To: design team
Subject: kick-off, robot vacuum cleaner that also mops

Flat owners with hard floors and low carpets want the daily cleaning done while they are out. We need a robot vacuum cleaner that sweeps, sucks and wet-mops in one pass. Plan for 300,000 a year.

**Where it goes**
- Under furniture with 110 mm of clearance.
- It must turn on the spot inside a 450 mm circle, brushes included, to get out from between chair legs.
- Over door sills of 20 mm.
- In straight lanes through whole rooms, lit or dark.
- It should also pick up dirt lying against a wall along its side.

**What it does**
- Suction of 2,500 Pa.
- Travel speed of at least 0.25 m/s.
- At least 350 ml of dirt and 0.3 kg of water on board.
- The mop must not go on wetting the floor while the robot is parked.
- One hour of cleaning per charge at full power. It uses the 14.4 V system of our other cordless cleaners and is rated at 58 W.

**What it must fit**
- Our existing dock, which has an infrared beacon and two sprung contacts 82 mm apart that touch the robot from below and supply 20 V at 1.2 A.

**Safety and handling**
- It stops when it touches something, when something presses on it from above, at a stair edge, and when it is lifted.
- No more than 4 kg without water, so that anyone can carry it upstairs.
- The owner empties it, fills it and clears hair from everything that turns on the floor, without tools.

It will live among dust, hair and dripping water. Processes and suppliers are open.

The designer's answer:

**What a flat asks of the machine**

With water aboard the robot weighs at most 3.9 kg, or 38 N. I take the drag of mop, brushes and carpet as a quarter of that, 9.6 N, so each of two 70 mm wheels needs 9.6 / 2 × 0.035 = 0.17 N m. The sill is the hard case. A wheel of 35 mm radius that meets a 20 mm edge carries its load on a lever of √(35² − 15²) = 32 mm.

**Round, with the axle near the middle**

A square front puts a wide brush into corners. At 350 mm wide, with its corners 175 mm ahead of the axle, it sweeps 2 × 247 = 495 mm and breaks the 450 mm limit. A round body of 350 mm, with the axle 9 mm behind its centre, sweeps 422 mm over the tips of its side brush.

The water has to sit at the rear, so the 420 g battery goes to the front, behind the caster. Moving it 200 mm back would shift the centre of mass by 0.42 × 200 / 3.9 = 22 mm. I estimate that the centre lies only 8 mm ahead of the axle with a full tank and no mop plate, so the robot would sit on its tail.

**Seeing in the dark**

A camera fails in an unlit room. A spinning laser ranger doesn't, but it must look over the body. The body's rim ends at 82 mm and the turret brings the height to 96.5 mm, which the 110 mm limit allows. Three posts 5.4 mm wide carry the turret's roof and hide 16 of 251 mm of its circumference, about 6% of the view.

The head turns at 300 rpm, or 18,000 turns in an hour's cleaning. Slip rings would wear, so two coils pass the power across. A round belt drives the head at 5:1 from a small motor beside it.

**From the floor to the vents**

A roller 158 mm long carries two TPU blades and two bristle strips. Its carriage hinges 66 mm ahead of it and rises 5°, which is 5.8 mm at the roller, to follow carpet. A roller fixed to the chassis would either dig in or lose the floor. It needs 0.05 N m at 1,350 rpm, which is 7 W; a 10 W motor drives it through 6:1.

Dirt passes a soft throat into the bin. The bin lifts out upward under a lid, because the tank occupies the rear. Behind the filter stands a fan with a 50 mm impeller at 23,000 rpm. Its tip runs at 60 m/s, so the ideal pressure is 1.2 × 60² = 4,300 Pa. With backward-curved vanes I expect some 60% of that.

The side brush turns 113 mm to the right of the middle. Arms of 52 mm would end 10 mm inside the flank and miss the dirt along a wall. They are 70 mm long, so they reach 113 + 70 − 175 = 8 mm beyond the flank, and pass the tyre behind them by 84 − 70 − 12 = 2 mm. The brush turns at up to 245 rpm and needs 0.04 N m, about 1 W, from a 1.5 W motor through 31:1. It reaches 28 mm beyond the bumper at the front right. A screw would call for a tool, so the brush snaps onto two prongs of its gear and comes off at a pull of about 20 N, by estimate.

**Wheels that reach down**

Each wheel hangs on a swing arm that is also its gear case. The arm pivots 79 mm ahead of the axle and drops 22°, so the wheel follows the floor 30 mm down. A spring presses it with 10 N when up and 5 N when down. The dry robot puts about 15 N on each wheel, so the body normally rests on its stops.

With under 2 mm beside them in their wells, the wheels can't come out by hand, so hair has to stay on the tyre, where fingers reach it. The gear case alone would leave a ring 28.2 − 22.6 = 5.6 mm wide open in the hub's mouth. A collar on the arm narrows it to 0.5 mm.

Three spur stages give 54:1. Rated output is 0.2 N m at 82 rpm, or 1.7 W from a 3 W motor, and peak output is 0.6 N m. At that peak the last gear sees 0.6 / 0.0198 = 30 N on its teeth, or 30 / (6 × 0.9 × 0.3) = 19 MPa at their roots with 6 mm width, module 0.9 and a form factor of 0.3. Acetal runs against nylon in every mesh.

**Water round the fan**

A gravity drip would go on wetting the floor in the dock. A peristaltic pump closes its hose when it stops. The tank fills the space under and beside the fan and slides out to the rear. The mop plate clips under it, and the felt cloth peels off.

**Touch, stairs and lifting**

The bumper covers the front half. It slides 4 mm and swings 1° each way, onto two levers with optical switches. The turret cap rocks 0.7° onto a microswitch when furniture presses on it. Four infrared sensors watch for stairs, and a switch in each wheel module reports a wheel that has dropped 26 mm.

**Power, leads and hose**

Eight 18650 cells give 14.4 V × 5.2 Ah = 75 Wh. The motors are rated at 49 W together, which would leave 9 W for electronics. The charger gives the pack up to 17 W of the dock's 24 W. Most leads end in level plugs on the main board at the front; hatches under the front panel reach those of the drives, fan, pump and laser unit. The wheel motors' leads lie in loops that the arms draw out.

**Made by the hundred thousand**

At this volume nearly everything is injection moulded, with 0.6 to 1° of draft on most walls. PC-ABS serves for the chassis, bumper and turret cap, which take knocks, and ABS for the other skins. Glass-filled nylon holds the gear centres. The axles and pivots of wheels and caster are cold-headed steel, the charging pads stamped brass, the seals of bin and fan die-cut foam. Motors, pump, cells, sensors, bearings and filter are bought.

**Assembly and service**

Pump, speaker and fan enter the chassis from above; wheel modules, side gearbox and roller carriage from below. Laser unit and main board follow, then the upper shell, turret cap, bin, lid and bumper. The battery and the bottom cover come next, from below, and then roller, guard, side brush, tank and mop. The owner lifts out the bin, slides out the tank, unclips the roller guard and pulls off the side brush by hand.

**Check against the brief**

- Height: met, 96.5 mm.
- Turning circle: met, 422 mm.
- Mass without water: met, 3.6 kg against 4 kg.
- Speed: met, 0.3 m/s at 82 rpm against 0.25 m/s.
- Suction: to be tested. The 2,600 Pa expected leave only 100 for leaks, so a faster fan has to be worked out.
- Running time: met on nominal capacity, if the draw stays under 75 W; at 58 W the pack lasts 75 / 58 = 1.3 h.
- 14.4 V: met. 58 W: not shown. The drives alone deliver 41 W at rated load, so the motors' losses have to be worked out.
- Dirt: met for 350 ml, about 420 ml after filter and lid take their room.
- Water: to be tested. The tank holds about 190 ml below the level of the fan bay's floor and 110 ml beside the bay, with nothing to spare.
- No wetting when parked: to be tested; the stopped pump pinches its hose, but the damp cloth stays on the floor. How long before docking the pump must stop has to be worked out.
- Low carpets: followed by the roller, missed for the mop, whose wet cloth nothing lifts. A lift, and a carpet sensor to trigger it, have to be added.
- Sill: to be tested. The bumper's screw heads clear the floor by 20.4 mm, but the belly lies only 10 mm up, so the sloped front of the bottom cover has to slide up the edge. A wheel needs up to 18 N × 0.032 m = 0.58 N m of its 0.6, and, square to the edge, a grip of 32 / 15 = 2.1, more than rubber gives. Treads that hook the edge have to be worked out.
- Lanes in the dark: to be tested.
- Dock: met for the contacts' spacing, with pads 82 mm apart; the buyer must say whether they reach 12.5 mm up; finding the beacon, through the front window, is to be tested.
- Touch: met ahead, missed in reverse, where no bumper covers the rear. The controller backs up at no more than 0.1 m/s, and stops when the laser ranger shows that the robot no longer moves; how soon it notices is to be tested. This stays open until the rear has a contact strip.
- Pressure from above: missed at the turret's front edge, to be tested elsewhere. The turret is the highest point, but a press straight down on its front edge lies almost over the cap's pivots and hardly rocks it. Springs must replace those pivots, with a second switch at the front left, diagonally across from the first, so that a press on either side also works one. The springs' force, the switches' travel and room for the second switch among the leads have to be worked out together, for the cap can sink only 72 − 71.2 = 0.8 mm before it meets the laser motor's pulley.
- Stairs: to be tested ahead, missed in reverse, where no sensor looks down. The 7 mm between wheel wells and mop don't take a sensor 8 mm deep, so the controller backs up only along the track just driven, and no farther than the robot came forward on it. The mop must start farther back to make room for sensors. The side brush passes under one sensor, so the controller ignores short pulses.
- Lifting: met by the wheel-drop switches, once a wheel hangs 26 mm down.
- Dirt along a wall: to be tested. The brush reaches 8 mm beyond the flank, and the controller keeps 5 mm from the wall by the wall sensor. A wheel that drops all the way comes 25 mm into the path of the brush's arms; whether it catches them is to be tested too.
- Care without tools: met for bin, tank, mop, roller and side brush; to be tested for the drive wheels, where hair may still pass the 0.5 mm beside the collar; missed for the caster, which doesn't come out by hand. Caster and caster roller must snap out. The caster's stem hangs by its head on top of the dome and is pressed into the fork, so a joint has to be worked out that lets go at a pull and yet holds over sills.
- Dust, hair and drips: to be tested. The roller's bearings are sealed, and a rim on each arm reaches into the wheel's hub.

With a full tank and no mop plate the robot rears at about 1.8 m/s², by estimate, so the controller limits its acceleration to 1 m/s².

To the buyer: the model that follows doesn't yet have the sprung turret cap with its second switch, a caster that snaps out, rear sensors for touch and stairs, nor a way to keep the wet cloth off carpets. Please don't release it before these are in and all is tested.

design.py (build123d, millimetres) builds the pieces and their assembly, and ends with product, the parts list, where each made piece names the folder of its shop programs. Its other words: bodies: what moves as one, the first standing still; joins: how the copies of a body hold; joints: a tree, each at 0 in the pose drawn; stops: copies that meet at the end of a range; couples: gears, screws, belts and cables; followers: pushed along until they touch; rolls: how it runs on the floor; springs: their two ends; cables: drawn only; order: each copy with the way it comes from, and how far; show: about six seconds of the product at work; along: threaded on before the wire is fixed; limbs: a latch, tab or flap that bends as part of its piece; yearly: how many are made in a year; spec: the ratings, loads, sizes and flows of such a product; drives: what moves each axis; tools: tool points with their payload. Part 1 of 4:

FILE: design.py
"""Robot vacuum cleaner with laser turret and mop. It faces -y; its right side is -x."""

import math

from build123d import *


# Mouldings and screws
WALL, THIN = 2.0, 1.6
DRAFT, STEEP = 1.0, 0.6
PILOT = {2.2: 1.7, 2.9: 2.3}
CLEAR = {2.2: 2.5, 2.9: 3.2}
BOSS = {2.2: 4.6, 2.9: 6.0}
TIGHT, SNUG, SQUEEZE = 0.08, 0.04, 0.3  # on the diameter: press fits, knurled or trapped pins; on each side: rubber
ARM_PIN, ROLLER_PIN, SIDE_PIN = (2.5, 15.8, 0.2), (2.5, 13.8, 0.8), (2, 11.8, -1.1)  # needle rollers DIN 5402: diameter, length, foot
PIN_ROOM, HUB_STRAIN = 0.3, 0.025
SIDES = (1, -1)

# Skin
BODY_R, SKIN = 175, 2.5
BELLY, HEM, EDGE, CREST, TOP, HEIGHT = 10, 23, 78, 82, 79.5, 96.5
SOLE, UNDER = BELLY + SKIN, TOP - SKIN
EDGE_R, CREST_R = 174.4, (169, 171)
RIB_R, RIB_TOP, RIB_END = 178, 34.5, -45
BUMPER_GAP, BUMPER_TRAVEL = 8, 4
PANEL_R, LID_R, SEAM = 159.5, 163, 0.8
TURRET_Y, TURRET_R, RING_R = -30, 40, 51.2
SLOT_Z, POST_W, POSTS = (81.3, 89), 5.4, (-90, 30, 150)
STRIP_Y, STRIP_SIZE, KEY_PITCH = -113, (74, 16), 25
BEACON_Z, BEACON_SIZE = 62, (43, 9)
EYE_Y, EYE_Z, EYE_SIZE = -31, 53, (11, 30)  # wall sensor slot
BEACON_BACK, EYE_BACK = 169, 170.4
VENT_ROWS, VENT_COLUMNS, VENT_H, GRILLE_H = (62, 66, 70), [(42, 44), (0, 32), (-42, 44)], 2.6, 2
GRILLE_Y, GRILLE_ROWS = 76, ((36, 22), (40, 30), (44, 34), (48, 34), (52, 30), (56, 22))

# Chassis and covers
FLOOR, ROOF, DECK = (25, 28), (56, 59), (72.5, 75)
RIM_WALLS = [(-95, 10, 162, 54), (-63, 17, 162, 54), (-38, 16, 163.5, 54), (-13, 17, 159.5, 72), (6, 31, 166, 68), (162, 12, 166, 68), (176, 9, 159.5, 72), (202, 16, 163.5, 54), (236, 7, 162, 54)]
CHASSIS_R, NOSE_R, DECK_R = 171.7, 167.8, 162
BELLY_R, COVER_R = 145, 159
DOME_X, BAY_X, BAY_Y = 69, 102.4, (-35, 44)
BATTERY_Y, BATTERY, BATTERY_ROOM = -88.3, (136, 39, 39), 41.2
CUSHION, PLUG_HOLE = (100, 28, 6), (78.5, 99.5, -112, -84)
WELL_X, WELL_Y, WELL_TOP = 89, (22, 46, 91), 54
TUNNEL_Y, TUNNEL_TOP, SPRUE = 106.5, 57, (0, 19.8)
FAN_BAY_X, FAN_BAY_R, FAN_FLOOR = 63, 160, 34
PEDESTAL_TOP = 64
PEDESTALS = [(20, -155), (80.5, -72), (144, 65)]
TUNNEL_PEDESTAL = (86, 124)
COVER_SCREWS = [(62, -118), (80.5, -58), (104, 58)]
BUMPER_SCREWS, COLUMN_R = (14, 47, 86), 169.3
STRIP_R, STRIP_Z, FLANGE_R, FLANGE_TOP = (164.8, 172.2), (22.2, 24.2), 156, 76.4
GUIDE, GUIDE_D, FLANGE_RESTS = (108, -116), 4, (25, 72)
BUMPER_SWING = math.degrees(BUMPER_TRAVEL / 2 / GUIDE[0])
PANEL_HOOKS, HOOK_CATCH = [(116, -92), (66, -132)], 69.5
HATCHES = [(-58, 58, -92, -76), (66, 106, -110, -82), (-106, -66, -110, -82)]
PAD, PAD_SIZE, PAD_T, PAD_TAG = (41, -123), 20, 0.4, 6
CLIFFS, CLIFF_SIZE = [(17, 155), (56.5, 157)], (16, 8)
BOARD_Z, BOARD_R, BOARD_X, BOARD_BACK = 61, 160, 100, -78
BOARD_SCREWS = [(60, -86), (14, -143)]
KEY_BOARD, KEY_BOARD_Z, KEY_BOARD_T, KEY_H = (68, 32), 71.5, 1.2, 1.5
KEY_SCREWS = [(29, STRIP_Y - 12), (29, STRIP_Y + 12)]
CAP_PIVOT, CAP_POST, CAP_STOP, CAP_Z, CAP_TILT = (42, -70), (46, 3), (54, -5), (72, 74), 0.7
CAP_POST_D, CAP_SPRING, CAP_SWITCH, CAP_SWITCH_Z = 5.2, (7, 0.5), (-30, 11), 63.5
CAP_FLANGE = [(41, -79), (68, -48), (68, -12), (44, 17)]
PUMP, PUMP_Z, PORT_Z = (118, 80), 33.5, 40
HOSE_D, HOSE_HOLE, DRIP = 3, (95.5, 56), (0, 95.6)
SPEAKER, EAR_SPAN = (-118, 80), 19
EYE_X, EYE_FOOT = -157, 34
BIN_SENSOR, BIN_SENSOR_Z, MAGNET, MAGNET_SIZE = (58, 9), 64, (58, 30), (6, 3)
# Sockets of the main board: x, y and the way that the mouth faces. The leads leave level, under the deck.
PLUGS = {"speaker": (-69, -86, 90), "roller": (-51, -87.5, 90), "turret": (-33, -82.5, 90), "laser": (-17, -86, 90), "bin": (20, -82.5, 90), "fan": (50, -86, 90), "pump": (69, -86, 90),
         "left wheel": (92, -90, 0), "right wheel": (-92, -90, 180), "brush": (-92, -104, 180), "wall": (-94, -113, 180), "left side cliff": (93, -122, 0), "right side cliff": (-93, -122, 180),
         "left bumper": (76, -130, -90), "right bumper": (-76, -130, -90), "left front cliff": (52, -143, -90), "right front cliff": (-52, -143, -90), "left dock": (36, -146, -90), "right dock": (-36, -146, -90)}
KEY_PLUG, BATTERY_PLUG = (2, -84), (88, -103)  # upright: under a hatch, and on the underside

# Lid hinge
HINGE_X, HINGE_Y, HINGE_Z = 81, -38, 72
HINGE_SEAT, NECK_R, NECK_W, NECK_L = 69, (11, 14.5), 12, 30
HINGE_GAP, HINGE_W, LID_OPEN = NECK_W + 0.6, 20, 96
HINGE_SCREWS = [(HINGE_X + side * 3.3, HINGE_Y - 9) for side in SIDES]

# Bumper levers
LEVER, LEVER_Z, LEVER_NOSE = (34, -134), 39, 23
LEVER_SPRING_X, LEVER_SPRING_Y = 52, (-142, -128)
SWITCH, SWITCH_Z = (64, -130), 33.5

# Wheel modules
WHEEL_D, WHEEL_W, TRACK, AXLE_Y, HUB_D, TREADS = 70, 22, 234, 9, 60, 18  # the axle lies behind the centre of mass, full tank included
WHEEL_STAGES = [(0.5, 13, 56), (0.8, 12, 48), (0.9, 14, 44)]
ARM_X, ARM_TILT, ARM_DEPTH, ARM_DROP = 129.5, 9.4, 14.4, 22
ARM_R, SLEEVE_R, SLEEVE_L = 22.6, 15.8, 30
ARM_PIVOT, ARM_HOOK = (-10, -18), (1.5, 21.5)
ARM_SCREWS = [(25, -17), (54, 19.8), (54, -19.8)]
SHELL_X, SHELL_Y, SHELL_TOP = (91, 104.5, 148), (-75, 48), (63.4, 70.8)
SHELL_EARS = [(84, -45), (112.5, 54), (140, 54)]
PIVOT_PIN, PIVOT_BOSS, PIVOT_RIB = (4, 63), 86.6, 145.9
LEAD_SLOT, HOOK_WINDOW = (91.4, 96.6, -58, -42), (133.2, 141.8, -22, 31)
SPRING_X, SPRING_SIZE, DROP_SWITCH = 137.5, (8, 0.9), (100, -61)
CAM_R, CAM_ANGLES = 32.7, (80, 101, 106.5)
ANCHOR_Y, ANCHOR_D, ANCHOR_L = 22.5, 4, 20
HUB_BORE, HUB_NOSE = 5.95, 3.8
AXLE_D, AXLE_TIP_D, AXLE_HEAD, AXLE_L, AXLE_STEP = 6, 5, (9, 3), 35.5, (21.7, 23.1)

# Caster
CASTER_Y, CASTER_R, CASTER_TRAIL, CASTER_D, CASTER_W = -133, 20, 8, 24, 16
CASTER_ROOF, CASTER_TOP, STEM_D, STEM_L = 36, 48, 4, 20
CASTER_PIN, CASTER_CHEEK = (3, 21), 10.2

# Roller module
ROLLER_Y, ROLLER_R, ROLLER_L, CORE_D = 14, 19.5, 158, 24
STRIP_W, STRIP_END, BRISTLE_END, CHEVRON, CHANNEL, BLADE_RING = 2.4, 75, 72, 4, 2, 3
DRIVE_BEARING, IDLE_BEARING, DRIVE_BEARING_Z, IDLE_BEARING_X = (8, 16, 5), (5, 11, 5), -3.2, 82.3  # sealed ball bearings 688 and 685
PEG, WAIST, WAIST_Z, ROLLER_SWING = 5.94, 6.4, (2.7, 4.3), 12
CORE_WALL, CORE_TAPER, CORE_CORNER, CHAMBER_X, CHAMBER_R, CHAMBER_FOOT = 3.4, 0.7, 1.2, 83, 20.3, 7
ROLLER_STAGES = [(0.7, 15, 45), (0.7, 16, 32)]
DRIVE_X, DRIVE_TILT, DRIVE_DEPTH = -85.2, 28, 11.4
DRIVE_EARS, DRIVE_SCREW = [(17, 21.3), (25, -21.3)], (-10.5, 0)
FLOAT_X, FLOAT_Y, FLOAT_Z, FLOAT, SINK = 36, -52, 34, 5, 1
THROAT_X, THROAT_Z, FUNNEL_Z, THROAT_BEND, LIP_T = 40, (30, 44), (23.5, 47.7), 0.4, 0.8
CORE_KEYS = (45, 165, 285)
WIRE_X, WIRE_Y, WIRE_D, WIRE_Z, WIRE_BEND = 28, (-11, 39), 1.2, (3.4, 11), 1.6
GUARD_Y, GUARD_WINDOW, LIP_SIZE = (-15, 41.3), (81.5, -2.5, 31.5), (158, 6.5, 1)
TOE_X, TOE_Y, TOE_LEDGE = 55, (-13.4, -11.2, -9), (10, 13)
LATCH_X, LATCH_Y, LATCH_LEDGE, LATCH_TOP, LATCH_BARB = (52, 54, 57.4, 59.4), 37.1, (11, 14), 25, 0.8

# Side brush
BRUSH, BRUSH_R, BRUSH_ARMS, BRUSH_POSE = (-113, -75), 70, 5, 210
SIDE_STAGES = [(0.5, 10, 56), (0.5, 10, 56)]
SIDE_TURN, SIDE_DEPTH = 134, 9.4
SIDE_EARS, BRUSH_SEAT = [(5, -14.4), (10, 16.2)], (5.6, 4.2, 11.2)  # heights of the hub's catch, the prongs' tips and their root

# Laser unit
HEAD_R, HEAD_Z = 33, (74.8, 92)
LASER_Z, LASER_MOTOR, LASER_EARS = 62, 52, [(-39, 13), (24, 34), (0, -41.5)]
BELT_Z, BELT_D, PULLEY_R = 68.8, 1.5, (30, 5.4)
BEARING, BEARING_Z = (17, 26, 5), 67
HEAD_POSTS, HEAD_POST_R, LENSES, LENS_Z = (30, 150, 270), 27, (-12, 10), 85
TACH_TEETH, TACH_ARCS = 15, (12, 6)

# Bin and fan
BIN_X, BIN_Y, BIN_Z, BIN_WALL = 88, (22.1, 46.1, 89.2), (12, 57.5, 74), 2
FILTER_X, FILTER_Z, INLET_X, INLET_Z = 54, (37, 67), 38, (33, 44.5)
BULGE_X, FLAP_SIZE, FLAP_FOOT, FLAP_TILT, FLAP_ROOT, FLAP_OPEN = 47, (82, 22, 0.5), (48.2, 30.5), 3, 16.5, 70
BIN_RIM, SEAL_W, SEAL_T = 73, 3.2, 1.5
BIN_HINGE, BIN_HINGE_Y, BIN_PIN, BIN_OPEN = (-90.7, 74), (36, 75), (2, 12), 120
BIN_LATCH_Y, BIN_LATCH_W, BIN_CATCH, BIN_UNLATCH, BIN_LIFT = 56, 14, 61, 6, 75
FAN_Y, FAN_Z, IMPELLER_R, EYE_R, VANES = 130.5, (45.6, 57.4), 25, 12, 9
FAN_EARS, FAN_MOTOR_R, FAN_MOTOR_Z = [(-41, -8), (52, -14)], 17.5, 66
SCROLL, SCROLL_TOP, SCROLL_WALL, MOTOR_WELL_R = [(-2, -2.2, 29.4), (11, 0.4, 32)], 68.6, 1.8, 20.9
OUTLET_X, OUTLET_FLARE, OUTLET_SILL, HOOD_Y, HOOD_R, HOOD_TOP = 21, 28, TUNNEL_TOP + WALL + 0.2, 13, 171.3, 72.2
MOUTH_X, MOUTH_Y, MOUTH_TOP = 58, (90.8, 97), 70
GASKET_OUTSIDE, GASKET_INSIDE, GASKET_T = (-60, 60, 31, 72.5, 3), (-55.5, 55.5, 35.5, 68.5, 2), 3
MAT_T, FAN_FOOT = 1.5, FAN_FLOOR + 1

# Tank and mop
TANK_Y, TANK_Z, TANK_LOW, TANK_WALL = 107, (10, 21, 56), 31.3, 2
TANK_TAB, MOP_TAB, TAB_Z = (94, 104, 84), (40, 52, 95), 18.5
LIP_X, LIP_Y, LIP_Z, LIP_REST = 62.2, (122, 151), TANK_Z[2] - TANK_WALL, 144
FILLER, FILLER_D = (-100, 124), 16
TANK_VENT, TANK_VENT_D = (100, 124), 2
CATCH_POSTS, CATCH_Z, CATCH_TRAVEL = (15.5, 168.6), (TANK_LOW, 38.3, 40.3, 53.5), 3
CATCH_X, TOOTH_X, TOOTH_Y, TOOTH_TOP = 20.4, (9, 11.6), (163.2, 170.9), 58.4
CATCH_POST_D, CATCH_SPRING = 5.2, (7, 0.5)
MOP_Y, MOP_R, MOP_Z, MOP_T, CLOTH_T = 60, 160, 3.8, 3, 4
MOP_HOOK_Y = (97.4, 106.6)


def both(points):
    """Each place and its mirror image across the centre line."""
    return [(side * x, y) for x, y in points for side in SIDES]


def polar(r, angle, x=0.0, y=0.0):
    return x + r * math.cos(math.radians(angle)), y + r * math.sin(math.radians(angle))


def centres(stages):
    """Distance of each shaft of a straight gear train from its motor."""
    return [sum(m * (a + b) / 2 for m, a, b in stages[:k]) for k in range(len(stages) + 1)]


def ratio(stages):
    return math.prod(b / a for _, a, b in stages)


def gearbox_place(x, y, z, length, tilt, side):
    """A gearbox on its side: origin at the motor, X down the train to the output at y, z, and Z outward."""
    motor_y, motor_z = polar(length, 180 - tilt, y, z)
    return Plane((x, motor_y, motor_z), x_dir=(0, *polar(1, -tilt)), z_dir=(side, 0, 0)).location


def spot(place, x=0.0, y=0.0, z=0.0):
    return tuple((place * Pos(x, y, z)).position)


WHEEL_SHAFTS, ROLLER_SHAFTS, SIDE_SHAFTS = centres(WHEEL_STAGES), centres(ROLLER_STAGES), centres(SIDE_STAGES)
ARM = {side: gearbox_place(side * ARM_X, AXLE_Y, WHEEL_D / 2, WHEEL_SHAFTS[-1], ARM_TILT, side) for side in SIDES}
DRIVE = gearbox_place(DRIVE_X, ROLLER_Y, ROLLER_R, ROLLER_SHAFTS[-1], DRIVE_TILT, -1)
SIDE_CIRCLES = [(0, 0, 12.8), (SIDE_SHAFTS[1], 0, 16.5), (SIDE_SHAFTS[2], 0, 16.5), (SIDE_SHAFTS[1], 0, 16.5)]
SIDE_Z = FLOOR[0] - SIDE_DEPTH - THIN
SIDE_BOX = Pos(*BRUSH, SIDE_Z) * Rot(0, 0, SIDE_TURN) * Pos(-SIDE_SHAFTS[-1], 0, 0)
_, PIVOT_Y, PIVOT_Z = spot(ARM[1], *ARM_PIVOT)
_, HOOK_Y, HOOK_Z = spot(ARM[1], *ARM_HOOK)
SPRING_Z = HOOK_Z - 0.3
_, MOTOR_Y, MOTOR_Z = spot(ARM[1])
SHELL_STEP = PIVOT_Y + polar(math.hypot(*ARM_PIVOT), math.degrees(math.atan2(MOTOR_Z - PIVOT_Z, MOTOR_Y - PIVOT_Y)) - ARM_DROP)[0] + SLEEVE_R - 0.1
COLUMNS = both([polar(COLUMN_R, angle - 90) for angle in BUMPER_SCREWS])
CLIFF_PLACES = [Rot(0, 0, side * angle) * Pos(0, -r) for angle, r in CLIFFS for side in SIDES]
ALONG_X, ALONG_Y = Plane.YZ, Plane.XZ
FLIP = Rot(180, 0, 0)


# Sketches

def rect(x0, x1, y0, y1, r=0.0):
    with BuildSketch() as sketch:
        with Locations(((x0 + x1) / 2, (y0 + y1) / 2)):
            RectangleRounded(abs(x1 - x0), abs(y1 - y0), r) if r else Rectangle(abs(x1 - x0), abs(y1 - y0))
    return sketch.sketch


def disc(r, x=0.0, y=0.0):
    with BuildSketch() as sketch:
        with Locations((x, y)):
            Circle(r)
    return sketch.sketch


def discs(r, places):
    return Sketch([disc(r, x, y).face() for x, y in places])


def polygon(*points, r=0.0):
    with BuildSketch() as sketch:
        Polygon(*points, align=None)
        if r:
            fillet(sketch.vertices(), r)
    return sketch.sketch


def rounded(outline, r):
    with BuildSketch() as sketch:
        add(outline)
        fillet(sketch.vertices(), r)
    return sketch.sketch


def oval(length, width, x=0.0, y=0.0, turn=0.0):
    with BuildSketch() as sketch:
        with Locations((x, y)):
            SlotOverall(length, width, rotation=turn)
    return sketch.sketch


def hexagon(across):
    return polygon(*[polar(across / math.sqrt(3), 60 * k) for k in range(6)])


def flatted(d):
    """A motor shaft's section, with its flat toward +X."""
    return disc(d / 2) & rect(-d, 0.35 * d, -d, d)


def wrap(*circles, grow=0.0):
    """The outline of a band round circles (x, y, r), taken anticlockwise."""
    circles = [(x, y, r + grow) for x, y, r in circles]
    pairs = list(zip(circles, circles[1:] + circles[:1]))
    normals = [math.degrees(math.atan2(b[1] - a[1], b[0] - a[0]) - math.acos((a[2] - b[2]) / math.dist(a[:2], b[:2]))) for a, b in pairs]
    with BuildSketch() as sketch:
        with BuildLine():
            for k, (a, b) in enumerate(pairs):
                CenterArc(a[:2], a[2], normals[k - 1], (normals[k] - normals[k - 1]) % 360)
                Line(polar(a[2], normals[k], *a[:2]), polar(b[2], normals[k], *b[:2]))
        make_face()
    return sketch.sketch


def teeth(module, count, pinion):
    """Involute teeth, 20 degrees; pinions are shifted 0.3 out and wheels 0.3 in. A pinion has a tooth on +X, a wheel a gap on -X."""
    shift, pressure = 0.3 if pinion else -0.3, math.radians(20)
    pitch = module * count / 2
    base, tip, root = pitch * math.cos(pressure), pitch + module * (0.95 + shift), pitch - module * (1.25 - shift)
    involute = lambda angle: math.tan(angle) - angle
    thick = module * (math.pi / 2 + 2 * shift * math.tan(pressure) - 0.1)
    half = lambda r: math.degrees(thick / (2 * pitch) + involute(pressure) - involute(math.acos(min(base / r, 1))))
    flank, step = [root, pitch, tip], 360 / count
    edges = []
    for k in range(count):
        at = k * step + (0 if pinion else 180 + step / 2)
        up, down = [polar(r, at - half(r)) for r in flank], [polar(r, at + half(r)) for r in flank[::-1]]
        edges += [Edge.make_three_point_arc(*up), Edge.make_line(up[-1], down[0]), Edge.make_three_point_arc(*down), Edge.make_line(down[-1], polar(root, at + step - half(root)))]
    return Sketch([Face(Wire(edges))])


# Features

def prism(outline, z0, z1, slope=0.0, on=Plane.XY):
    """The outline at z0, extruded to z1 and narrowing that way by the draft."""
    solids = []
    for face in outline.faces():
        solid = Solid.extrude(Pos(0, 0, z0) * face, (0, 0, z1 - z0))
        if slope:
            walls = [f for f in solid.faces() if abs(f.normal_at().Z) < 0.5]
            solid = solid.draft(walls, Plane((0, 0, z0), z_dir=(0, 0, z1 - z0)), slope)
        solids.append(on.location * solid)
    return Part(solids)


def spun(*profile, start=0.0, arc=360.0):
    """A profile of (r, z) revolved about Z."""
    return Rot(0, 0, start) * Solid.revolve((Plane.XZ * polygon(*profile)).face(), arc, Axis.Z)


def pad(outline, z0, z1, slope=0.0, on=Plane.XY):
    add(prism(outline, z0, z1, slope, on))


def pocket(outline, z0, z1, slope=0.0, on=Plane.XY):
    add(prism(outline, z0, z1, slope, on), mode=Mode.SUBTRACT)


def cut(*solids):
    add(solids, mode=Mode.SUBTRACT)


def pilots(places, mouth, way, size, depth):
    """Cored holes for thread-forming screws, with a lead-in."""
    r, taper = PILOT[size] / 2, min(depth, 12) * math.tan(math.radians(STEEP)) / 2
    hole = spun((0, mouth), (r + 0.3, mouth), (r + taper, mouth + way * 0.5), (r - taper, mouth + way * depth), (0, mouth + way * depth))
    cut(*[Pos(x, y) * hole for x, y in places])


def bosses(places, foot, top, size, depth):
    """Screw bosses that stand on foot and take their screw at top."""
    pad(discs(BOSS[size] / 2, places), top, foot, -STEEP)
    pilots(places, top, math.copysign(1, foot - top), size, depth)


def back_bosses(places, mouth, end, size):
    """Screw bosses behind a wall, for screws that enter through it at mouth."""
    pad(discs(BOSS[size] / 2, places), mouth, end, DRAFT)
    pilots(places, mouth, math.copysign(1, end - mouth), size, abs(end - mouth) - 1.2)


def clearance(places, z0, z1, size):
    pocket(discs(CLEAR[size] / 2, places), z0, z1, -STEEP if z1 - z0 > 4 else 0)


def mirrored(part, plane):
    with BuildPart() as other:
        add(part.mirror(plane))
    return other.part


# Skin

RIM = [(BODY_R, HEM), (EDGE_R, EDGE), (CREST_R[1], CREST), (CREST_R[0], CREST)]
RIM_INSIDE = [(169.5, CREST - SKIN), (170, CREST - SKIN), (EDGE_R - SKIN, EDGE - 0.8), (BODY_R - SKIN, HEM)]
RIM_MIDDLE = [((a[0] + b[0]) / 2, (a[1] + b[1]) / 2) for a, b in zip(RIM, RIM_INSIDE[::-1])]


def inside_r(z):
    """Radius of the inside of bumper and skirt at a height."""
    (r1, z1), (r0, z0) = RIM_INSIDE[-2:]
    return r0 + (r1 - r0) * (z - z0) / (z1 - z0)


def rim_span(y, way):
    """The half of the rim that lies ahead of (-1) or behind (1) y."""
    return prism(rect(-200, 200, y, way * 200), HEM, CREST + 1)


def beacon_slot(grow=0.0):
    return oval(BEACON_SIZE[0] + 2 * grow, BEACON_SIZE[1] + 2 * grow, 0, BEACON_Z)


def eye_slot(grow=0.0):
    return oval(EYE_SIZE[1] + 2 * grow, EYE_SIZE[0] + 2 * grow, EYE_Y, EYE_Z, 90)


def bumper_windows():
    """The bevelled slots for the dock beacon and the wall sensor."""
    return [prism(beacon_slot(2.2), 176, 170.5, 28, ALONG_Y), prism(eye_slot(2.6), -174, -166, 25, ALONG_X)]


def make_bumper():
    flange = [(165.5, 78.3), (163.1, FLANGE_TOP), (FLANGE_R, FLANGE_TOP), (FLANGE_R, DECK[1]), (164.2, DECK[1])]
    rib = [(174, HEM), (RIB_R, HEM), (RIB_R - 0.1, 29.5), (177.4, 31.3), (176.3, 32.7), (174, RIB_TOP + 1)]
    rib_ends = polygon((-200, HEM - 1), (RIB_END, HEM - 1), (RIB_END - 0.5, 27), (RIB_END - 2, 31), (RIB_END - 5, 33.6), (RIB_END - 9, RIB_TOP + 1.5), (-200, RIB_TOP + 1.5))
    with BuildPart() as bumper:
        add(spun(*RIM, *flange, *RIM_INSIDE, start=90))
        add(rim_span(0, -1), mode=Mode.INTERSECT)
        add(spun(*rib, start=90) & prism(rib_ends, -200, 200, on=ALONG_X))
        # The rib is cored from below.
        cut(spun((171, HEM), (175.4, HEM), (175.2, 29), (171, 32), start=90) & prism(rect(-200, 200, -200, RIB_END - 8), HEM, 33, DRAFT))
        within = spun((160, HEM), (RIB_R - 1.5, HEM), (RIB_R - 1.5, 30), (173.8, 34), (173.3, EDGE - 0.4), (170.5, CREST - 1), (169.3, CREST - 1), (164, 76), (160, 76), start=90)
        for angle, reach in zip(BUMPER_SCREWS, (176, 176, 173.4)):
            column = prism(disc(2.2, COLUMN_R) + rect(COLUMN_R, reach, -0.6, 0.6), STRIP_Z[1], CREST, -0.5) & within
            add([Rot(0, 0, side * angle - 90) * column for side in SIDES])
        pilots(COLUMNS, STRIP_Z[1], 1, 2.2, 6)
        cut(*bumper_windows())
    return bumper.part


def guide_tab():
    """The tab that carries the left guide pin in from the strip, beside a screw."""
    return wrap((*GUIDE, 4), *[(*polar(STRIP_R[0], BUMPER_SCREWS[1] - 90 - ahead), 7 - ahead / 2) for ahead in (10, 0)])


def make_bumper_strip():
    # Its two pins run in fore-and-aft slots: a blow on one flank swings the bumper about the far pin, onto the near lever.
    with BuildPart() as strip:
        pad((disc(STRIP_R[1]) - disc(STRIP_R[0]) + guide_tab() + guide_tab().mirror(Plane.YZ)) & rect(-200, 200, -200, -2), *STRIP_Z)
        pad(discs(GUIDE_D / 2, both([GUIDE])), STRIP_Z[1], FLOOR[1] + 1, STEEP)
        clearance(COLUMNS, *STRIP_Z, 2.2)
    return strip.part


def window_pane(outline, z, back):
    """A dark pane that lies on the inside of the bumper, about height z; its back is flat."""
    face = spun((0, z - 20), (inside_r(z - 20), z - 20), (inside_r(z + 20), z + 20), (0, z + 20), start=90)
    with BuildPart() as pane:
        pad(outline, back, BODY_R, 2, ALONG_Y)
        add(face, mode=Mode.INTERSECT)
        add(ALONG_Y.location.inverse() * Pos(0, back, -z) * pane.part, mode=Mode.REPLACE)
    return pane.part


def make_beacon_window():
    return window_pane(beacon_slot(3.5), BEACON_Z, BEACON_BACK)


def make_sensor_window():
    return window_pane(oval(EYE_SIZE[1] + 8, EYE_SIZE[0] + 7, 0, EYE_Z, 90), EYE_Z, EYE_BACK)


def cap_flange(grow=0.0):
    outline = CAP_FLANGE + [(-x, y) for x, y in CAP_FLANGE[::-1]]
    return wrap(*[(x * 0.94, TURRET_Y + (y - TURRET_Y) * 0.92, 4) for x, y in outline], grow=grow)


def key_recess(grow=0.0):
    x, y = KEY_BOARD[0] / 2 + 0.6 + grow, KEY_BOARD[1] / 2 + 0.6 + grow
    return rect(-x, x, STRIP_Y - y, STRIP_Y + y, 2 + grow)


def hinge_recess(side, grow=0.0):
    x = side * HINGE_X
    return rect(x - HINGE_W / 2 - 0.4 - grow, x + HINGE_W / 2 + 0.4 + grow, HINGE_Y - 16.5 - grow, HINGE_Y + 4 + grow, 0.6 + grow)


def tank_opening():
    return prism(rect(-200, 200, TUNNEL_Y, 200), HEM, TANK_Z[2] + 0.6, DRAFT)


def vents():
    return Sketch([oval(length, VENT_H, x, z).face() for x, length in VENT_COLUMNS for z in VENT_ROWS])


def grille():
    return Sketch([oval(length, GRILLE_H, GRILLE_Y, z).face() for z, length in GRILLE_ROWS])


def bin_notches():
    """Room beside the well for the bin's hinges and latch."""
    hinges = [rect(BIN_HINGE[0] - 6.2, -80, y - 6.8, y + 6.8, 1) for y in BIN_HINGE_Y]
    return rect(80, BIN_X + 5, BIN_LATCH_Y - BIN_LATCH_W / 2 - 3.8, BIN_LATCH_Y + BIN_LATCH_W / 2 + 3.8, 1) + hinges


def make_upper_shell():
    rim_foot = [(165.4, TOP), (163.7, TOP - 0.4), (163.6, DECK[1]), (160, DECK[1]), (160, DECK[0]), (166, DECK[0]), (166.1, 77)]
    with BuildPart() as shell:
        add(spun(*RIM, *rim_foot, *RIM_INSIDE, start=-90))
        add(rim_span(BUMPER_GAP, 1), mode=Mode.INTERSECT)
        pad(disc(DECK_R), *DECK)
        cut(tank_opening())
        pocket(vents(), -155, -180, -0.5, ALONG_Y)
        for side in SIDES:
            pocket(grille(), side * 140, side * 180, -0.6, ALONG_X)
        pocket(rect(-WELL_X - 0.4, WELL_X + 0.4, WELL_Y[0] - 0.3, WELL_Y[2] + 1.4, 3), *DECK)
        pocket(cap_flange(0.7) + rect(-22, 22, 0, WELL_Y[0] + 1), *DECK)
        # The bumper's flange slides on four rests, and clears the deck between them.
        rests = [Rot(0, 0, side * angle) * rect(-8, 8, -170, 0) for angle in FLANGE_RESTS for side in SIDES]
        pocket((disc(DECK_R + 1) - disc(FLANGE_R - BUMPER_TRAVEL - 0.5) - rests) & rect(-200, 200, -200, BUMPER_GAP - 1), DECK[1] - 0.6, DECK[1])
        pocket(bin_notches(), *DECK)
        # With the front panel off, the modules' plugs are reached through these hatches.
        for hatch in HATCHES:
            pocket(rect(*hatch, 3), *DECK)
        pad(key_recess(THIN), DECK[0], KEY_BOARD_Z - 2.5, DRAFT)
        pocket(key_recess(), DECK[1], KEY_BOARD_Z - 0.7, DRAFT)
        pad(discs(BOSS[2.2] / 2, both(KEY_SCREWS)), KEY_BOARD_Z - 1, KEY_BOARD_Z)
        back_bosses(both(KEY_SCREWS), KEY_BOARD_Z, KEY_BOARD_Z - 7, 2.2)
        pocket(rect(-7, 7, STRIP_Y + 16.4, STRIP_Y + 24, 1), DECK[1], KEY_BOARD_Z - 3, DRAFT)
        for side in SIDES:
            x = side * HINGE_X
            pad(hinge_recess(side, THIN), DECK[0], HINGE_SEAT - WALL, DRAFT)
            pocket(hinge_recess(side), DECK[1], HINGE_SEAT, DRAFT)
            pocket(rect(x - HINGE_GAP / 2 - 0.5, x + HINGE_GAP / 2 + 0.5, HINGE_Y - 4.5, HINGE_Y + NECK_L + 1), DECK[1], HINGE_SEAT - 3, DRAFT)
        back_bosses(both(HINGE_SCREWS), HINGE_SEAT, HINGE_SEAT - 6.4, 2.2)
        for x, y in PANEL_HOOKS:
            for side in SIDES:
                pad(rect(side * x, side * (x + 1.5), y - 4, y + 4), DECK[0], HOOK_CATCH)
                pocket(rect(side * (x - 2.6), side * x, y - 3.3, y + 3.3), *DECK)
        ribs = [rect(-40, 40, -141, -139.4), rect(-60, -33, 145, 146.6)] + [rect(side * 104, side * 156, y, y + 1.6) for side in SIDES for y in (54, 100)]
        pad(Sketch([(rib & disc(DECK_R - 1)).face() for rib in ribs]), DECK[0], DECK[0] - 2.8)
        bosses(both(PEDESTALS + [TUNNEL_PEDESTAL]), DECK[0], PEDESTAL_TOP, 2.9, 9.2)
    return shell.part


def make_front_panel():
    with BuildPart() as panel:
        add(spun((0, UNDER), (PANEL_R, UNDER), (PANEL_R, TOP - 0.5), (PANEL_R - 0.5, TOP), (0, TOP), start=90))
        pocket(rect(-200, 200, TURRET_Y - SEAM / 2, 200) + disc(RING_R + 0.3, 0, TURRET_Y) + oval(*STRIP_SIZE, 0, STRIP_Y), UNDER, TOP)
        # Rests, and snap hooks whose sloping catches let the panel be prised off
        rests = [rect(x - 6, x + 6, y - 0.6, y + 0.6).face() for x, y in both([(10, -148), (55, -105), (100, -70), (125, -36), (128, -62)])]
        pad(Sketch(rests), UNDER, DECK[1])
        for x, y in PANEL_HOOKS:
            hook = polygon((x - 1.4, UNDER), (x - 1.25, HOOK_CATCH - 2.8), (x - 0.4, HOOK_CATCH - 2.8), (x + 0.6, HOOK_CATCH - 0.9), (x + 0.6, HOOK_CATCH - 0.5), (x - 0.1, HOOK_CATCH + 0.05), (x - 0.1, UNDER))
            hook = prism(hook, -y - 4, -y + 4, on=ALONG_Y) & prism(rect(x - 3, x + 3, y - 3, y + 3), UNDER, HOOK_CATCH - 3, DRAFT)
            add([hook, hook.mirror(Plane.YZ)])
    return panel.part


def make_lid():
    front = TURRET_Y + SEAM / 2
    with BuildPart() as lid:
        add(spun((0, UNDER), (LID_R, UNDER), (LID_R, TOP - 0.5), (LID_R - 0.5, TOP), (0, TOP), start=-90))
        pocket(rect(-200, 200, -200, BUMPER_GAP) - disc(PANEL_R), UNDER, TOP)
        pocket(disc(RING_R + 0.4, 0, TURRET_Y), UNDER, TOP)
        # The front edge is bevelled underneath, to swing over the panel.
        pocket(polygon((-200, TOP + 1), (front, TOP + 1), (front, TOP - 0.6), (front + 1.8, UNDER), (-200, UNDER)), -200, 200, on=ALONG_X)
        # Finger notch, rim, ribs and seats for the hinge arms
        pocket(disc(40, 0, LID_R + 36), UNDER, TOP)
        pad((disc(153) - disc(151.8)) & rect(-200, 200, BUMPER_GAP, 200), UNDER, DECK[1])
        ribs = [rect(-115, 115, 100, 101.2)] + [rect(x - 0.6, x + 0.6, -15, 100) for x in (-100, 100)]
        pad(ribs[0] + ribs[1:], UNDER, DECK[1] + 0.5)
        for side in SIDES:
            x = side * HINGE_X
            pad(rect(x - NECK_W / 2 - 1.3, x + NECK_W / 2 + 1.3, -22, -6.7) - rect(x - NECK_W / 2 - 0.1, x + NECK_W / 2 + 0.1, -23, -7.9), UNDER, UNDER - 1.2)
    return lid.part


def make_hinge_arm():
    # A gooseneck about its pin; X points to the rear and Y up
    # Two of them bear the 13 N on the open lid's edge that tips the robot over its caster.
    under, (inner, outer) = UNDER - HINGE_Z, NECK_R
    web = polygon((-2.6, 0), (-3.6, 0.6 - outer), (0, -outer), (10, -outer), (NECK_L, under - 1.7), (NECK_L, under), (7, under), (7, -8.9), (4.2, -8.9), (3.6, -8.6), (3.3, -7.8), (2.6, 0))
    outline = web - (disc(inner) & rect(6, 20, -8.9, 20)) + disc(2.6)
    cores = polygon((13.4, 2.8), (12.6, -3), (9.6, -12.2), (26, 2.8), r=0.5) + oval(7.6, 2.2, 0, -7.8, 90)
    with BuildPart() as arm:
        for side in SIDES:
            pad(outline, 0, side * NECK_W / 2, STEEP)
            pocket(cores, side * NECK_W / 2, side * 1.2, 2)
        pocket(disc(1.05), -NECK_W / 2, NECK_W / 2)
    return arm.part


def make_hinge_block():
    # About its pin
    seat = HINGE_SEAT - HINGE_Z
    with BuildPart() as block:
        pad(rect(-HINGE_W / 2, HINGE_W / 2, -16, 3.4, 0.6), seat, seat + WALL)
        # The cheeks back the panel where the open lid bears on it.
        for side in SIDES:
            pad(rect(side * HINGE_GAP / 2, side * HINGE_W / 2, -16, 3.4, 0.6), seat + WALL, UNDER - HINGE_Z - 0.2, DRAFT)
        pocket(rect(-HINGE_GAP / 2, HINGE_GAP / 2, -4.5, 4), seat, seat + WALL)
        pocket(disc(1 - SNUG / 4), -HINGE_W, HINGE_W, on=ALONG_X)
        clearance([(x - HINGE_X, y - HINGE_Y) for x, y in HINGE_SCREWS], seat, 0, 2.2)
    return block.part


def make_button_strip():
    keys = [(k * KEY_PITCH, 0) for k in (-1, 0, 1)]
    with BuildPart() as strip:
        pad(oval(STRIP_SIZE[0] + 10, STRIP_SIZE[1] + 3), DECK[1], UNDER + 0.25)
        pad(oval(STRIP_SIZE[0] - 0.4, STRIP_SIZE[1] - 0.4), UNDER, TOP)
        # A thin skin flexes over three plungers
        pocket(oval(STRIP_SIZE[0] - 3.4, STRIP_SIZE[1] - 3.4), DECK[1], TOP - 1.3, DRAFT)
        pad(discs(1.2, keys), TOP - 1.3, KEY_BOARD_Z + KEY_BOARD_T + KEY_H + 0.35, DRAFT)
        with Locations(*keys):
            cut(spun((0, TOP - 0.25), (4.4, TOP - 0.25), (5.4, TOP), (0, TOP)))
    return strip.part


def turret_slot(angle):
    """The slot between two posts, whose middle lies at this angle."""
    low, high = SLOT_Z
    beside = rect(POST_W / 2, 70, low - 0.3, high + 0.3, 1.6)
    with BuildPart() as slot:
        add(spun((30, low + 0.2), (50, low - 0.2), (50, high + 0.2), (30, high - 0.2), start=-60, arc=120))
        edge = Rot(0, 0, -60) * prism(beside, -60, 60, on=ALONG_X)
        add(edge, mode=Mode.INTERSECT)
        add(edge.mirror(Plane.XZ), mode=Mode.INTERSECT)
    return Rot(0, 0, angle) * slot.part


def make_turret_cap():
    outside = [(0, HEIGHT), (37, HEIGHT), (38.6, HEIGHT - 0.7), (TURRET_R - 0.3, HEIGHT - 2.3), (TURRET_R, SLOT_Z[0] - 0.4), (43.5, 77.8), (43.7, CAP_Z[0])]
    inside = [(41.7, CAP_Z[0]), (41.5, 76.9), (38, 80), (37.7, HEIGHT - 3.2), (36.6, HEIGHT - WALL), (0, HEIGHT - WALL)]
    with BuildPart() as cap:
        add(spun(*outside, *inside, start=POSTS[0]))
        cut(*[turret_slot(angle + 60) for angle in POSTS])
        # A rib backs each post
        with PolarLocations(0, len(POSTS), POSTS[0]):
            pad(rect(HEAD_R + 2, TURRET_R - 0.8, -0.6, 0.6), SLOT_Z[0] - 3, HEIGHT - WALL, -0.5)
        # The flange rocks on its two front posts against springs behind, and presses a switch
        pad(Pos(0, -TURRET_Y) * cap_flange() - disc(43), *CAP_Z)
        for place, d in ((CAP_PIVOT, BOSS[2.2]), (CAP_POST, CAP_POST_D)):
            pocket(discs(d / 2 + 0.25, [(x, y - TURRET_Y) for x, y in both([place])]), *CAP_Z)
    return cap.part


def make_trim_ring():
    with BuildPart() as ring:
        add(spun((43.9, CAP_Z[1]), (47, CAP_Z[1]), (47.2, 75.6), (RING_R, 76.9), (RING_R, TOP), (RING_R - 0.8, TOP), (43.9, 76.6)))
    return ring.part


def cover_body(inset=0.0):
    """The dished underside, or with an inset the room in it."""
    knee = 21
    return spun((0, BELLY + inset), (BELLY_R - 0.35 * inset, BELLY + inset), (COVER_R - inset, knee + 0.5 * inset), (COVER_R - inset + 0.04, FLOOR[0]), (0, FLOOR[0]), start=90)


def side_dome(grow, lift=0.0):
    """The blister that covers the side brush's gearbox, or with a lift the room in it."""
    outline = Pos(0, 0, -SIDE_Z) * SIDE_BOX * (wrap(*SIDE_CIRCLES, grow=grow) + discs(2.8 + grow, SIDE_EARS))
    return prism(outline, BELLY + lift, FLOOR[0] if lift else 21, -DRAFT)


def guide_notches(grow=0.0):
    x, y = GUIDE
    return Sketch([rect(side * (x - 12 - grow), side * (x + 20 + grow), y - 14 - grow, y + 16.5 + grow, 2).face() for side in SIDES])


def make_bottom_cover():
    with BuildPart() as cover:
        add([cover_body(), side_dome(2.8)])
        cut(cover_body(SKIN), side_dome(0.8, THIN - 0.1))
        screws = both(COVER_SCREWS)
        pad(discs(5, screws), SOLE, FLOOR[0], DRAFT)
        pocket(discs(3.4, screws), BELLY, FLOOR[0] - WALL, DRAFT)
        clearance(screws, FLOOR[0] - WALL, FLOOR[0], 2.9)
        for side in SIDES:
            x = side * FLOAT_X
            # Posts close the carriage's saddles and carry its arms; rails carry the tank.
            for dx in SIDES:
                pad(rect(x + dx * 2.3, x + dx * 4.3, FLOAT_Y - 5, FLOAT_Y + 5), SOLE, FLOAT_Z - 1.6, STEEP)
            pad(rect(x - 4, x + 4, -25, -23), SOLE, FLOAT_Z - 4 + (FLOAT_Y + 23) * math.tan(math.radians(SINK)), STEEP)
            pad(rect(side * 98, side * 100, TANK_TAB[2], TUNNEL_Y - 4), SOLE, TAB_Z - 0.1, DRAFT)
            with Locations((side * PAD[0], PAD[1])):
                half = PAD_SIZE / 2
                pocket(rect(-half + 1.5, half - 1.5, -half + 1.5, half - 1.5, 1), BELLY, SOLE)
            wheel = [(SHELL_X[1], -46), (ARM_X - 2, -46), (ARM_X - 2, -59.5), (SHELL_X[2] - 1.8, -59.5), (SHELL_X[2] + 1, -46), (SHELL_X[2] + 1, SHELL_Y[1] - 1), (SHELL_X[1], SHELL_Y[1] - 1)]
            pocket(polygon(*[(side * x, y) for x, y in wheel], r=2), FLOOR[0], BELLY, -DRAFT)
        ribs = [rect(-72, 72, y, y + 1.5) for y in (-64, -42, -32)] + [rect(side * x, side * (x + 1.5), y, -24) for x, y in ((70.5, -63), (88, -70)) for side in SIDES]
        pad(Sketch([rib.face() for rib in ribs]), SOLE, SOLE + 6, DRAFT)
        opening = rect(-100, 100, -21, BAY_Y[1] + 1, 3) + rect(-WELL_X - 3, WELL_X + 3, 0, 200) + rect(-200, 200, TUNNEL_Y - 1, 200)
        pocket(opening, FLOOR[0], BELLY, -DRAFT)
        pocket(disc(CASTER_R + 1, 0, CASTER_Y), BELLY, FLOOR[0], -DRAFT)
        pocket(disc(6.4, *BRUSH), BELLY, SOLE)
        # The rim is notched where the bumper's guide tabs pass.
        pocket(guide_notches(), STRIP_Z[0] - 0.6, FLOOR[0], -DRAFT)
        for place in CLIFF_PLACES:
            pocket(place * rect(-10, 10, -8, 5, 2), FLOOR[0], BELLY, -DRAFT)
    return cover.part


# Chassis

def shell_outline(grow=0.0):
    """The plan of the left wheel shell's room."""
    (x0, x1, x2), (y0, y1) = SHELL_X, SHELL_Y
    corners = [(x0 - grow, y0 - grow), (x2 - 2 + grow / 2, y0 - grow), (x2 + grow, y0 + 1.5 - grow / 2), (x2 + grow, y1 + grow), (x1 - grow, y1 + grow), (x1 - grow, SHELL_STEP + grow), (x0 - grow, SHELL_STEP + grow)]
    return polygon(*corners)


def bay_room():
    """The room under the chassis in which the carriage floats."""
    outline = rect(-DOME_X, DOME_X, BATTERY_Y + BATTERY_ROOM / 2 + WALL, 0) + rect(-BAY_X - 1, BAY_X + 1, BAY_Y[0], BAY_Y[1])
    return prism(outline, FLOOR[0], ROOF[0], STEEP)


def tunnel_room():
    """The room under the chassis into which the tank slides."""
    return prism(rect(-200, 200, TUNNEL_Y, 200), FLOOR[0], TUNNEL_TOP, STEEP)


def fan_bay(grow=0.0):
    return disc(FAN_BAY_R + grow) & rect(-FAN_BAY_X - grow, FAN_BAY_X + grow, WELL_Y[2] - 1 + grow, 200)


def lip_notches():
    """Where the fan bay's side walls are lowered to carry the tank's lips, with a ramp behind."""
    (y0, y1), top = LIP_Y, TUNNEL_TOP + WALL
    ramp = prism(polygon((y0 - 2, LIP_Z), (LIP_REST, LIP_Z), (y1 + 1, LIP_Z - 3), (y1 + 1, top), (y0 - 2, top)), -100, 100, on=ALONG_X)
    return [prism(rect(side * (LIP_X - 1.5), side * (FAN_BAY_X + WALL + 0.5), y0 - 1, y1), top, LIP_Z - 3, STEEP) & ramp for side in SIDES]

def make_chassis():
    low, high = FLOOR
    b0, b1 = BATTERY_Y - BATTERY_ROOM / 2, BATTERY_Y + BATTERY_ROOM / 2
    with BuildPart() as chassis:
        pad((disc(CHASSIS_R) & rect(-200, 200, BUMPER_GAP - 1, TUNNEL_Y + 1)) + (disc(NOSE_R) & rect(-200, 200, -200, BUMPER_GAP)), low, high)
        # Battery pocket, roller bay, bin well and tank tunnel
        pad(rect(-DOME_X - SKIN, DOME_X + SKIN, b0 - SKIN, 0) + rect(-WELL_X, WELL_X, BAY_Y[0] - WALL, WELL_Y[0]), high, ROOF[1], STEEP)
        pad(rect(0.4 - BAY_X, BAY_X - 0.4, BAY_Y[0] + 1.5, BAY_Y[1] + WALL), *ROOF)
        pad(rect(-BAY_X, BAY_X, BAY_Y[1] - 0.7, BAY_Y[1] + WALL + 0.5), high, ROOF[0], STEEP)
        pad(rect(-DOME_X - SKIN, DOME_X + SKIN, b0 - SKIN, b1 + WALL), low, SOLE + 0.3, STEEP)
        well = rect(-WELL_X - 2.7, WELL_X + 2.7, WELL_Y[0] - 2.7, WELL_Y[2] + 2.7, 4)
        pad(well, high, DECK[0] - 0.2, STEEP)
        pad(disc(2.1, *SPRUE), CAP_Z[1] + 0.2, ROOF[1], -STEEP)
        pad(well & rect(-200, 200, BAY_Y[1], 200), low, BELLY, STEEP)
        pad(disc(CHASSIS_R - 0.2) & rect(-200, 200, TUNNEL_Y - SKIN, 200), high, TUNNEL_TOP + WALL, STEEP)
        pad(rect(-FAN_BAY_X - 2.4, FAN_BAY_X + 2.4, WELL_Y[2], TUNNEL_Y), high, TUNNEL_TOP + WALL, STEEP)
        cut(bay_room(), tunnel_room())
        pocket(rect(-DOME_X, DOME_X, b0, b1, 1), BELLY, ROOF[0], STEEP)
        pad(fan_bay(WALL), TUNNEL_TOP, FAN_FLOOR - WALL, STEEP)
        pocket(rect(-FAN_BAY_X, FAN_BAY_X, WELL_Y[2] + 2.7, TUNNEL_Y + 1), low, FAN_FLOOR - WALL, DRAFT)
        pocket(fan_bay(), TUNNEL_TOP + WALL, FAN_FLOOR, STEEP)
        pocket(rect(-FAN_BAY_X, FAN_BAY_X, WELL_Y[2] - 2, WELL_Y[2] + 4), TUNNEL_TOP + WALL, DECK[0], -STEEP)
        pocket(rect(-FAN_BAY_X, FAN_BAY_X, WELL_Y[2] - 2, WELL_Y[2]), FAN_FLOOR, GASKET_OUTSIDE[2] - 1, STEEP)
        room = prism(rect(-WELL_X, WELL_X, WELL_Y[0], WELL_Y[2], 2), DECK[0], BELLY + WALL, STEEP)
        cut(room - prism(rect(-200, 200, -200, WELL_Y[1] + 0.2), BELLY, ROOF[0], STEEP))
        pocket(rect(-THROAT_X - 8, THROAT_X + 8, BAY_Y[1] - 2, WELL_Y[1] + 2), FUNNEL_Z[0] - 2.5, ROOF[0], -DRAFT)
        # Rim wall, wherever no module stands in its way
        for start, arc, r, top in RIM_WALLS:
            pad((disc(r + 2.8) - disc(r)) & polygon((0, 0), polar(250, start), polar(250, start + arc)), high, top, 0.5)
        # Ribs under the floor
        ribs = [rect(side * 25, side * 26.8, -140, -112.5) for side in SIDES] + [rect(75, 76.8, -120, -104), rect(101, 102.8, -104, -79)]
        ribs += [rect(side * 100, side * 126, y, y + 1.8) for side in SIDES for y in (66, 76)]
        pad(Sketch([rib.face() for rib in ribs]), low, SOLE + 4, DRAFT)
        # Two ribs pinch the end of the hose over the middle of the mop.
        for side in SIDES:
            pad(rect(side * (HOSE_D / 2 - 0.3), side * (HOSE_D / 2 + 1.6), WELL_Y[2] + 1.5, DRIP[1] + 2.2), FAN_FLOOR - WALL, BELLY + 0.5, 0.5)
        # Caster dome, and the cup for the laser's motor
        with Locations((0, CASTER_Y)):
            pad(disc(CASTER_R + 3), high, CASTER_ROOF + WALL, DRAFT)
            pad(disc(4.2), CASTER_ROOF + WALL, CASTER_TOP, DRAFT)
            pocket(disc(CASTER_R + 1), low, CASTER_ROOF, DRAFT)
            pocket(disc(STEM_D / 2 + 0.1), CASTER_ROOF, CASTER_TOP)
        with Locations((LASER_MOTOR, TURRET_Y)):
            pad(disc(15.8), ROOF[0], 46, DRAFT)
            pocket(disc(14), ROOF[1], 48, DRAFT)
        for side in SIDES:
            # Well for the wheel module, saddles for the carriage, guide for the tank
            hand = lambda outline: outline if side > 0 else outline.mirror(Plane.YZ)
            pad(hand(shell_outline(THIN + 2.8) - rect(0, BAY_X + 1, -200, BAY_Y[1] + 1) - rect(122, 200, -200, -68)), high, WELL_TOP, 0.5)
            pocket(hand(shell_outline(THIN + 0.3)), low, WELL_TOP, -0.5)
            pocket(rect(side * HINGE_X - HINGE_GAP / 2, side * HINGE_X + HINGE_GAP / 2, HINGE_Y - 6, HINGE_Y + 13), ROOF[1], HINGE_Z - NECK_R[1] - 0.4)
            x = side * FLOAT_X
            for dx in SIDES:
                pad(rect(x + dx * 2.3, x + dx * 5.5, FLOAT_Y - 4.5, FLOAT_Y + 4.5), FLOAT_Z - 1.5, ROOF[0], -STEEP)
            pocket(disc(1.6, FLOAT_Y, FLOAT_Z) + rect(FLOAT_Y - 1.6, FLOAT_Y + 1.6, FLOAT_Z - 2, FLOAT_Z), x - 4.2, x + 4.2, on=ALONG_X)
            pocket(rect(side * (PIVOT_BOSS - 0.9), side * SHELL_X[0], PIVOT_Y - 4.4, PIVOT_Y + 4.4), low, high)
            pad(rect(side * 98, side * 100, TANK_TAB[2], TUNNEL_Y - 3), low, TANK_Z[1] + 0.2, DRAFT)
            pocket(wrap((side * GUIDE[0], GUIDE[1] + 0.2, GUIDE_D / 2 + 0.2), (side * GUIDE[0], GUIDE[1] + BUMPER_TRAVEL - 0.2, GUIDE_D / 2 + 0.2)), low, high)
            # Bumper lever's spring seat, and the plinth in which the charging pad is stuck
            x, y = side * LEVER_SPRING_X, LEVER_SPRING_Y[1]
            pad(rect(x - 4.3, x + 4.3, y - 4, y + WALL) - rect(x - 2.7, x + 2.7, y - 5, y), high, LEVER_Z + 3, STEEP)
            pad(rect(x - 0.7, x + 0.7, y - 4, y + 0.5), high, LEVER_Z - 2.7, STEEP)
            with Locations((side * PAD[0], PAD[1])):
                half = PAD_SIZE / 2 + 0.15
                rails = [rect(dx * (half - 1.4), dx * (half + 1), -half + 2, half + 1) for dx in SIDES]
                pad(disc(4.6) - disc(2.8) + rails, low, SOLE + 0.1, STEEP)
                pocket(rect(-half, half, -half, half), SOLE, SOLE + PAD_T)
        pad(discs(3.3, both([LEVER])), high, LEVER_Z - 2.1, STEEP)
        bosses(both([LEVER]), LEVER_Z - 2.1, LEVER_Z + 2.2, 2.2, 12)
        for x, y in COLUMNS:
            out = math.copysign(1, x)
            inward, back = (math.radians(BUMPER_SWING) * arm for arm in (abs(y - GUIDE[1]), abs(x) + GUIDE[0]))
            pocket(rect(x - out * (2.9 + inward), x + out * 12, y - 60, y + 2.9 + max(back, BUMPER_TRAVEL), 2.5), low, high)
        for place in CLIFF_PLACES:
            pocket(place * rect(-CLIFF_SIZE[0] / 2, CLIFF_SIZE[0] / 2, -CLIFF_SIZE[1] / 2, CLIFF_SIZE[1] / 2), low, high)
        # Hollow pedestals take the upper shell's screws from below.
        for places, foot, under in ((both(PEDESTALS), high, low), (both([TUNNEL_PEDESTAL]), TUNNEL_TOP + WALL, TUNNEL_TOP)):
            pad(discs(4.6, places), PEDESTAL_TOP, foot, -STEEP)
            pocket(discs(3, places), PEDESTAL_TOP - WALL, under, -STEEP)
            clearance(places, PEDESTAL_TOP - WALL, PEDESTAL_TOP, 2.9)
        back_bosses(both(COVER_SCREWS + SHELL_EARS), low, low + 9.8, 2.9)
        back_bosses([spot(SIDE_BOX, *ear)[:2] for ear in SIDE_EARS], low, low + 7, 2.2)
        # The turret cap rocks on the ribs of its front posts, down onto two stops, and presses its switch.
        pad(Sketch([rect(x - 4.6, x + 4.6, y - 0.6, y + 0.6).face() for x, y in both([CAP_PIVOT])]), CAP_Z[0], ROOF[1], -STEEP)
        bosses(both([CAP_PIVOT]), ROOF[1], CAP_Z[1] + 0.2, 2.2, 11)
        pad(discs(CAP_POST_D / 2, both([CAP_POST])), CAP_Z[1], ROOF[1], -STEEP)
        pilots(both([CAP_POST]), CAP_Z[1], -1, 2.2, 11)
        pad(discs(1.3, both([CAP_STOP])), CAP_Z[0] - (CAP_STOP[1] + 1.3 - CAP_PIVOT[1]) * math.tan(math.radians(CAP_TILT)), ROOF[1], -STEEP)
        pad(Pos(*CAP_SWITCH) * (rect(-5.6, 8.4, -0.7, 0.7) + rect(-5.6, -4.2, -2.8, 2.8)), CAP_SWITCH_Z, ROOF[1], -STEEP)
        bosses([(CAP_SWITCH[0] + 10, CAP_SWITCH[1])], ROOF[1], CAP_SWITCH_Z, 2.2, 6)
        pad(discs(BOSS[2.2] / 2, both(BOARD_SCREWS[:1])), ROOF[0], ROOF[0] - 2.6)
        bosses(both(BOARD_SCREWS[:1]), ROOF[1], BOARD_Z, 2.2, 6.5)
        bosses(both(BOARD_SCREWS[1:]), CASTER_ROOF + WALL, BOARD_Z, 2.2, 18)
        bosses([(x, y + TURRET_Y) for x, y in LASER_EARS], ROOF[1], LASER_Z, 2.2, 5.1)
        bosses([(x, y + FAN_Y) for x, y in FAN_EARS], FAN_FLOOR, FAN_Z[0] - THIN, 2.9, 9.5)
        bosses([(x + side * EAR_SPAN, y) for x, y in (PUMP, SPEAKER) for side in SIDES], high, PUMP_Z, 2.2, 6.5)
        bosses(both([SWITCH]), high, SWITCH_Z, 2.2, 6.5)
        bosses([BIN_SENSOR], ROOF[1], BIN_SENSOR_Z, 2.2, 6.5)
        bosses([(EYE_X, EYE_Y + 10)], high, EYE_FOOT, 2.2, 6.5)
        # Holes for the side motor, hose, pump spigot and tank catch; those for leads pass their plugs.
        pocket(disc(12.5, *spot(SIDE_BOX)[:2]) + oval(14, 5.6, *HOSE_HOLE, 90) + [rect(x - 3.3, x + 3.3, y + 5.3, y + 10.5, 0.6) for x, y in both([PAD])], low, high)
        pocket(disc(5, -44, -26), *ROOF)
        # The battery's lead leaves its pocket by a notch that also takes a finger, and is plugged in from below.
        pocket(rect(DOME_X - 2, DOME_X + 4, BATTERY_Y - 14, BATTERY_Y + 2), low, BELLY, -DRAFT)
        pocket(rect(*PLUG_HOLE, 3), low, high)
        pocket(bin_notches() & rect(0, 200, 0, 200), ROOF[0], DECK[0], -DRAFT)
        pocket(bin_notches() & rect(-200, 0, 0, 200), BIN_HINGE[1] - 5, DECK[0], -DRAFT)
        pocket(disc(2.6, PUMP[0], PORT_Z), -TUNNEL_Y - 2, -TUNNEL_Y + 3, on=ALONG_Y)
        pocket(rect(-TOOTH_X[1] - 1, TOOTH_X[1] + 1, TOOTH_Y[0] + 1, 180), TUNNEL_TOP, TUNNEL_TOP + WALL)
        cut(*lip_notches())
    return chassis.part


def make_battery_cushion():
    # Self-adhesive; the pack squeezes it from 6 to 4.5, which takes up its tolerance of 0.5.
    with BuildPart() as cushion:
        pad(rect(-CUSHION[0] / 2, CUSHION[0] / 2, -CUSHION[1] / 2, CUSHION[1] / 2, 2), 0, CUSHION[2])
    return cushion.part


def make_charging_pad():
    with BuildPart() as contact:
        half, r = PAD_SIZE / 2, PAD_T
        pad(rect(-half, half, -half, half, 1), 0, PAD_T)
        # A solder tag is bent up behind.
        tag = (disc(r + PAD_T, half + 0.5, r + PAD_T) - disc(r, half + 0.5, r + PAD_T)) & rect(half + 0.5, half + 3, 0, r + PAD_T)
        pad(tag + rect(half - 1, half + 0.5, 0, PAD_T) + rect(half + 0.5 + r, half + 0.5 + r + PAD_T, r + PAD_T, PAD_TAG), -2, 2, on=ALONG_X)
    return contact.part


def lever_nose():
    return polar(inside_r(LEVER_Z + 2) - 3, LEVER_NOSE - 90, -LEVER[0], -LEVER[1])


def make_left_lever():
    x, y = lever_nose()
    seat = (LEVER_SPRING_X - LEVER[0], LEVER_SPRING_Y[0] - LEVER[1])
    with BuildPart() as lever:
        pad(wrap((0, 0, 2), (x, y, 2)) + disc(4.4) + disc(3, x, y) + rect(seat[0] - 2.8, seat[0] + 2.8, seat[1] - 4, seat[1]) - disc(2.5), -2, 2)
        pad(rect(seat[0] - 1.3, seat[0] + 1.3, seat[1], seat[1] + 3), -1.3, 1.3)
        flag = SWITCH[0] - LEVER[0]
        pad(rect(flag - 2, flag + 2, y + 1, SWITCH[1] - 12.3 - LEVER[1]), -0.7, 0.7)
    return lever.part


def make_right_lever():
    return mirrored(make_left_lever(), Plane.YZ)


def board_outline():
    outline = disc(BOARD_R) & rect(-BOARD_X, BOARD_X, -200, BOARD_BACK)
    return outline - discs(6.5, both(PEDESTALS[:1])) - discs(8, both([(PEDESTALS[1][0], PEDESTALS[1][1] - 1)]))


def make_main_board():
    with BuildPart() as board:
        pad(board_outline(), 0, 1.6)
        pocket(discs(1.25, both(BOARD_SCREWS)), 0, 1.6)
    return board.part


def make_button_board():
    with BuildPart() as board:
        pad(rect(-KEY_BOARD[0] / 2, KEY_BOARD[0] / 2, -KEY_BOARD[1] / 2, KEY_BOARD[1] / 2, 2), 0, KEY_BOARD_T)
        pocket(discs(1.25, [(x, y - STRIP_Y) for x, y in both(KEY_SCREWS)]), 0, KEY_BOARD_T)
    return board.part
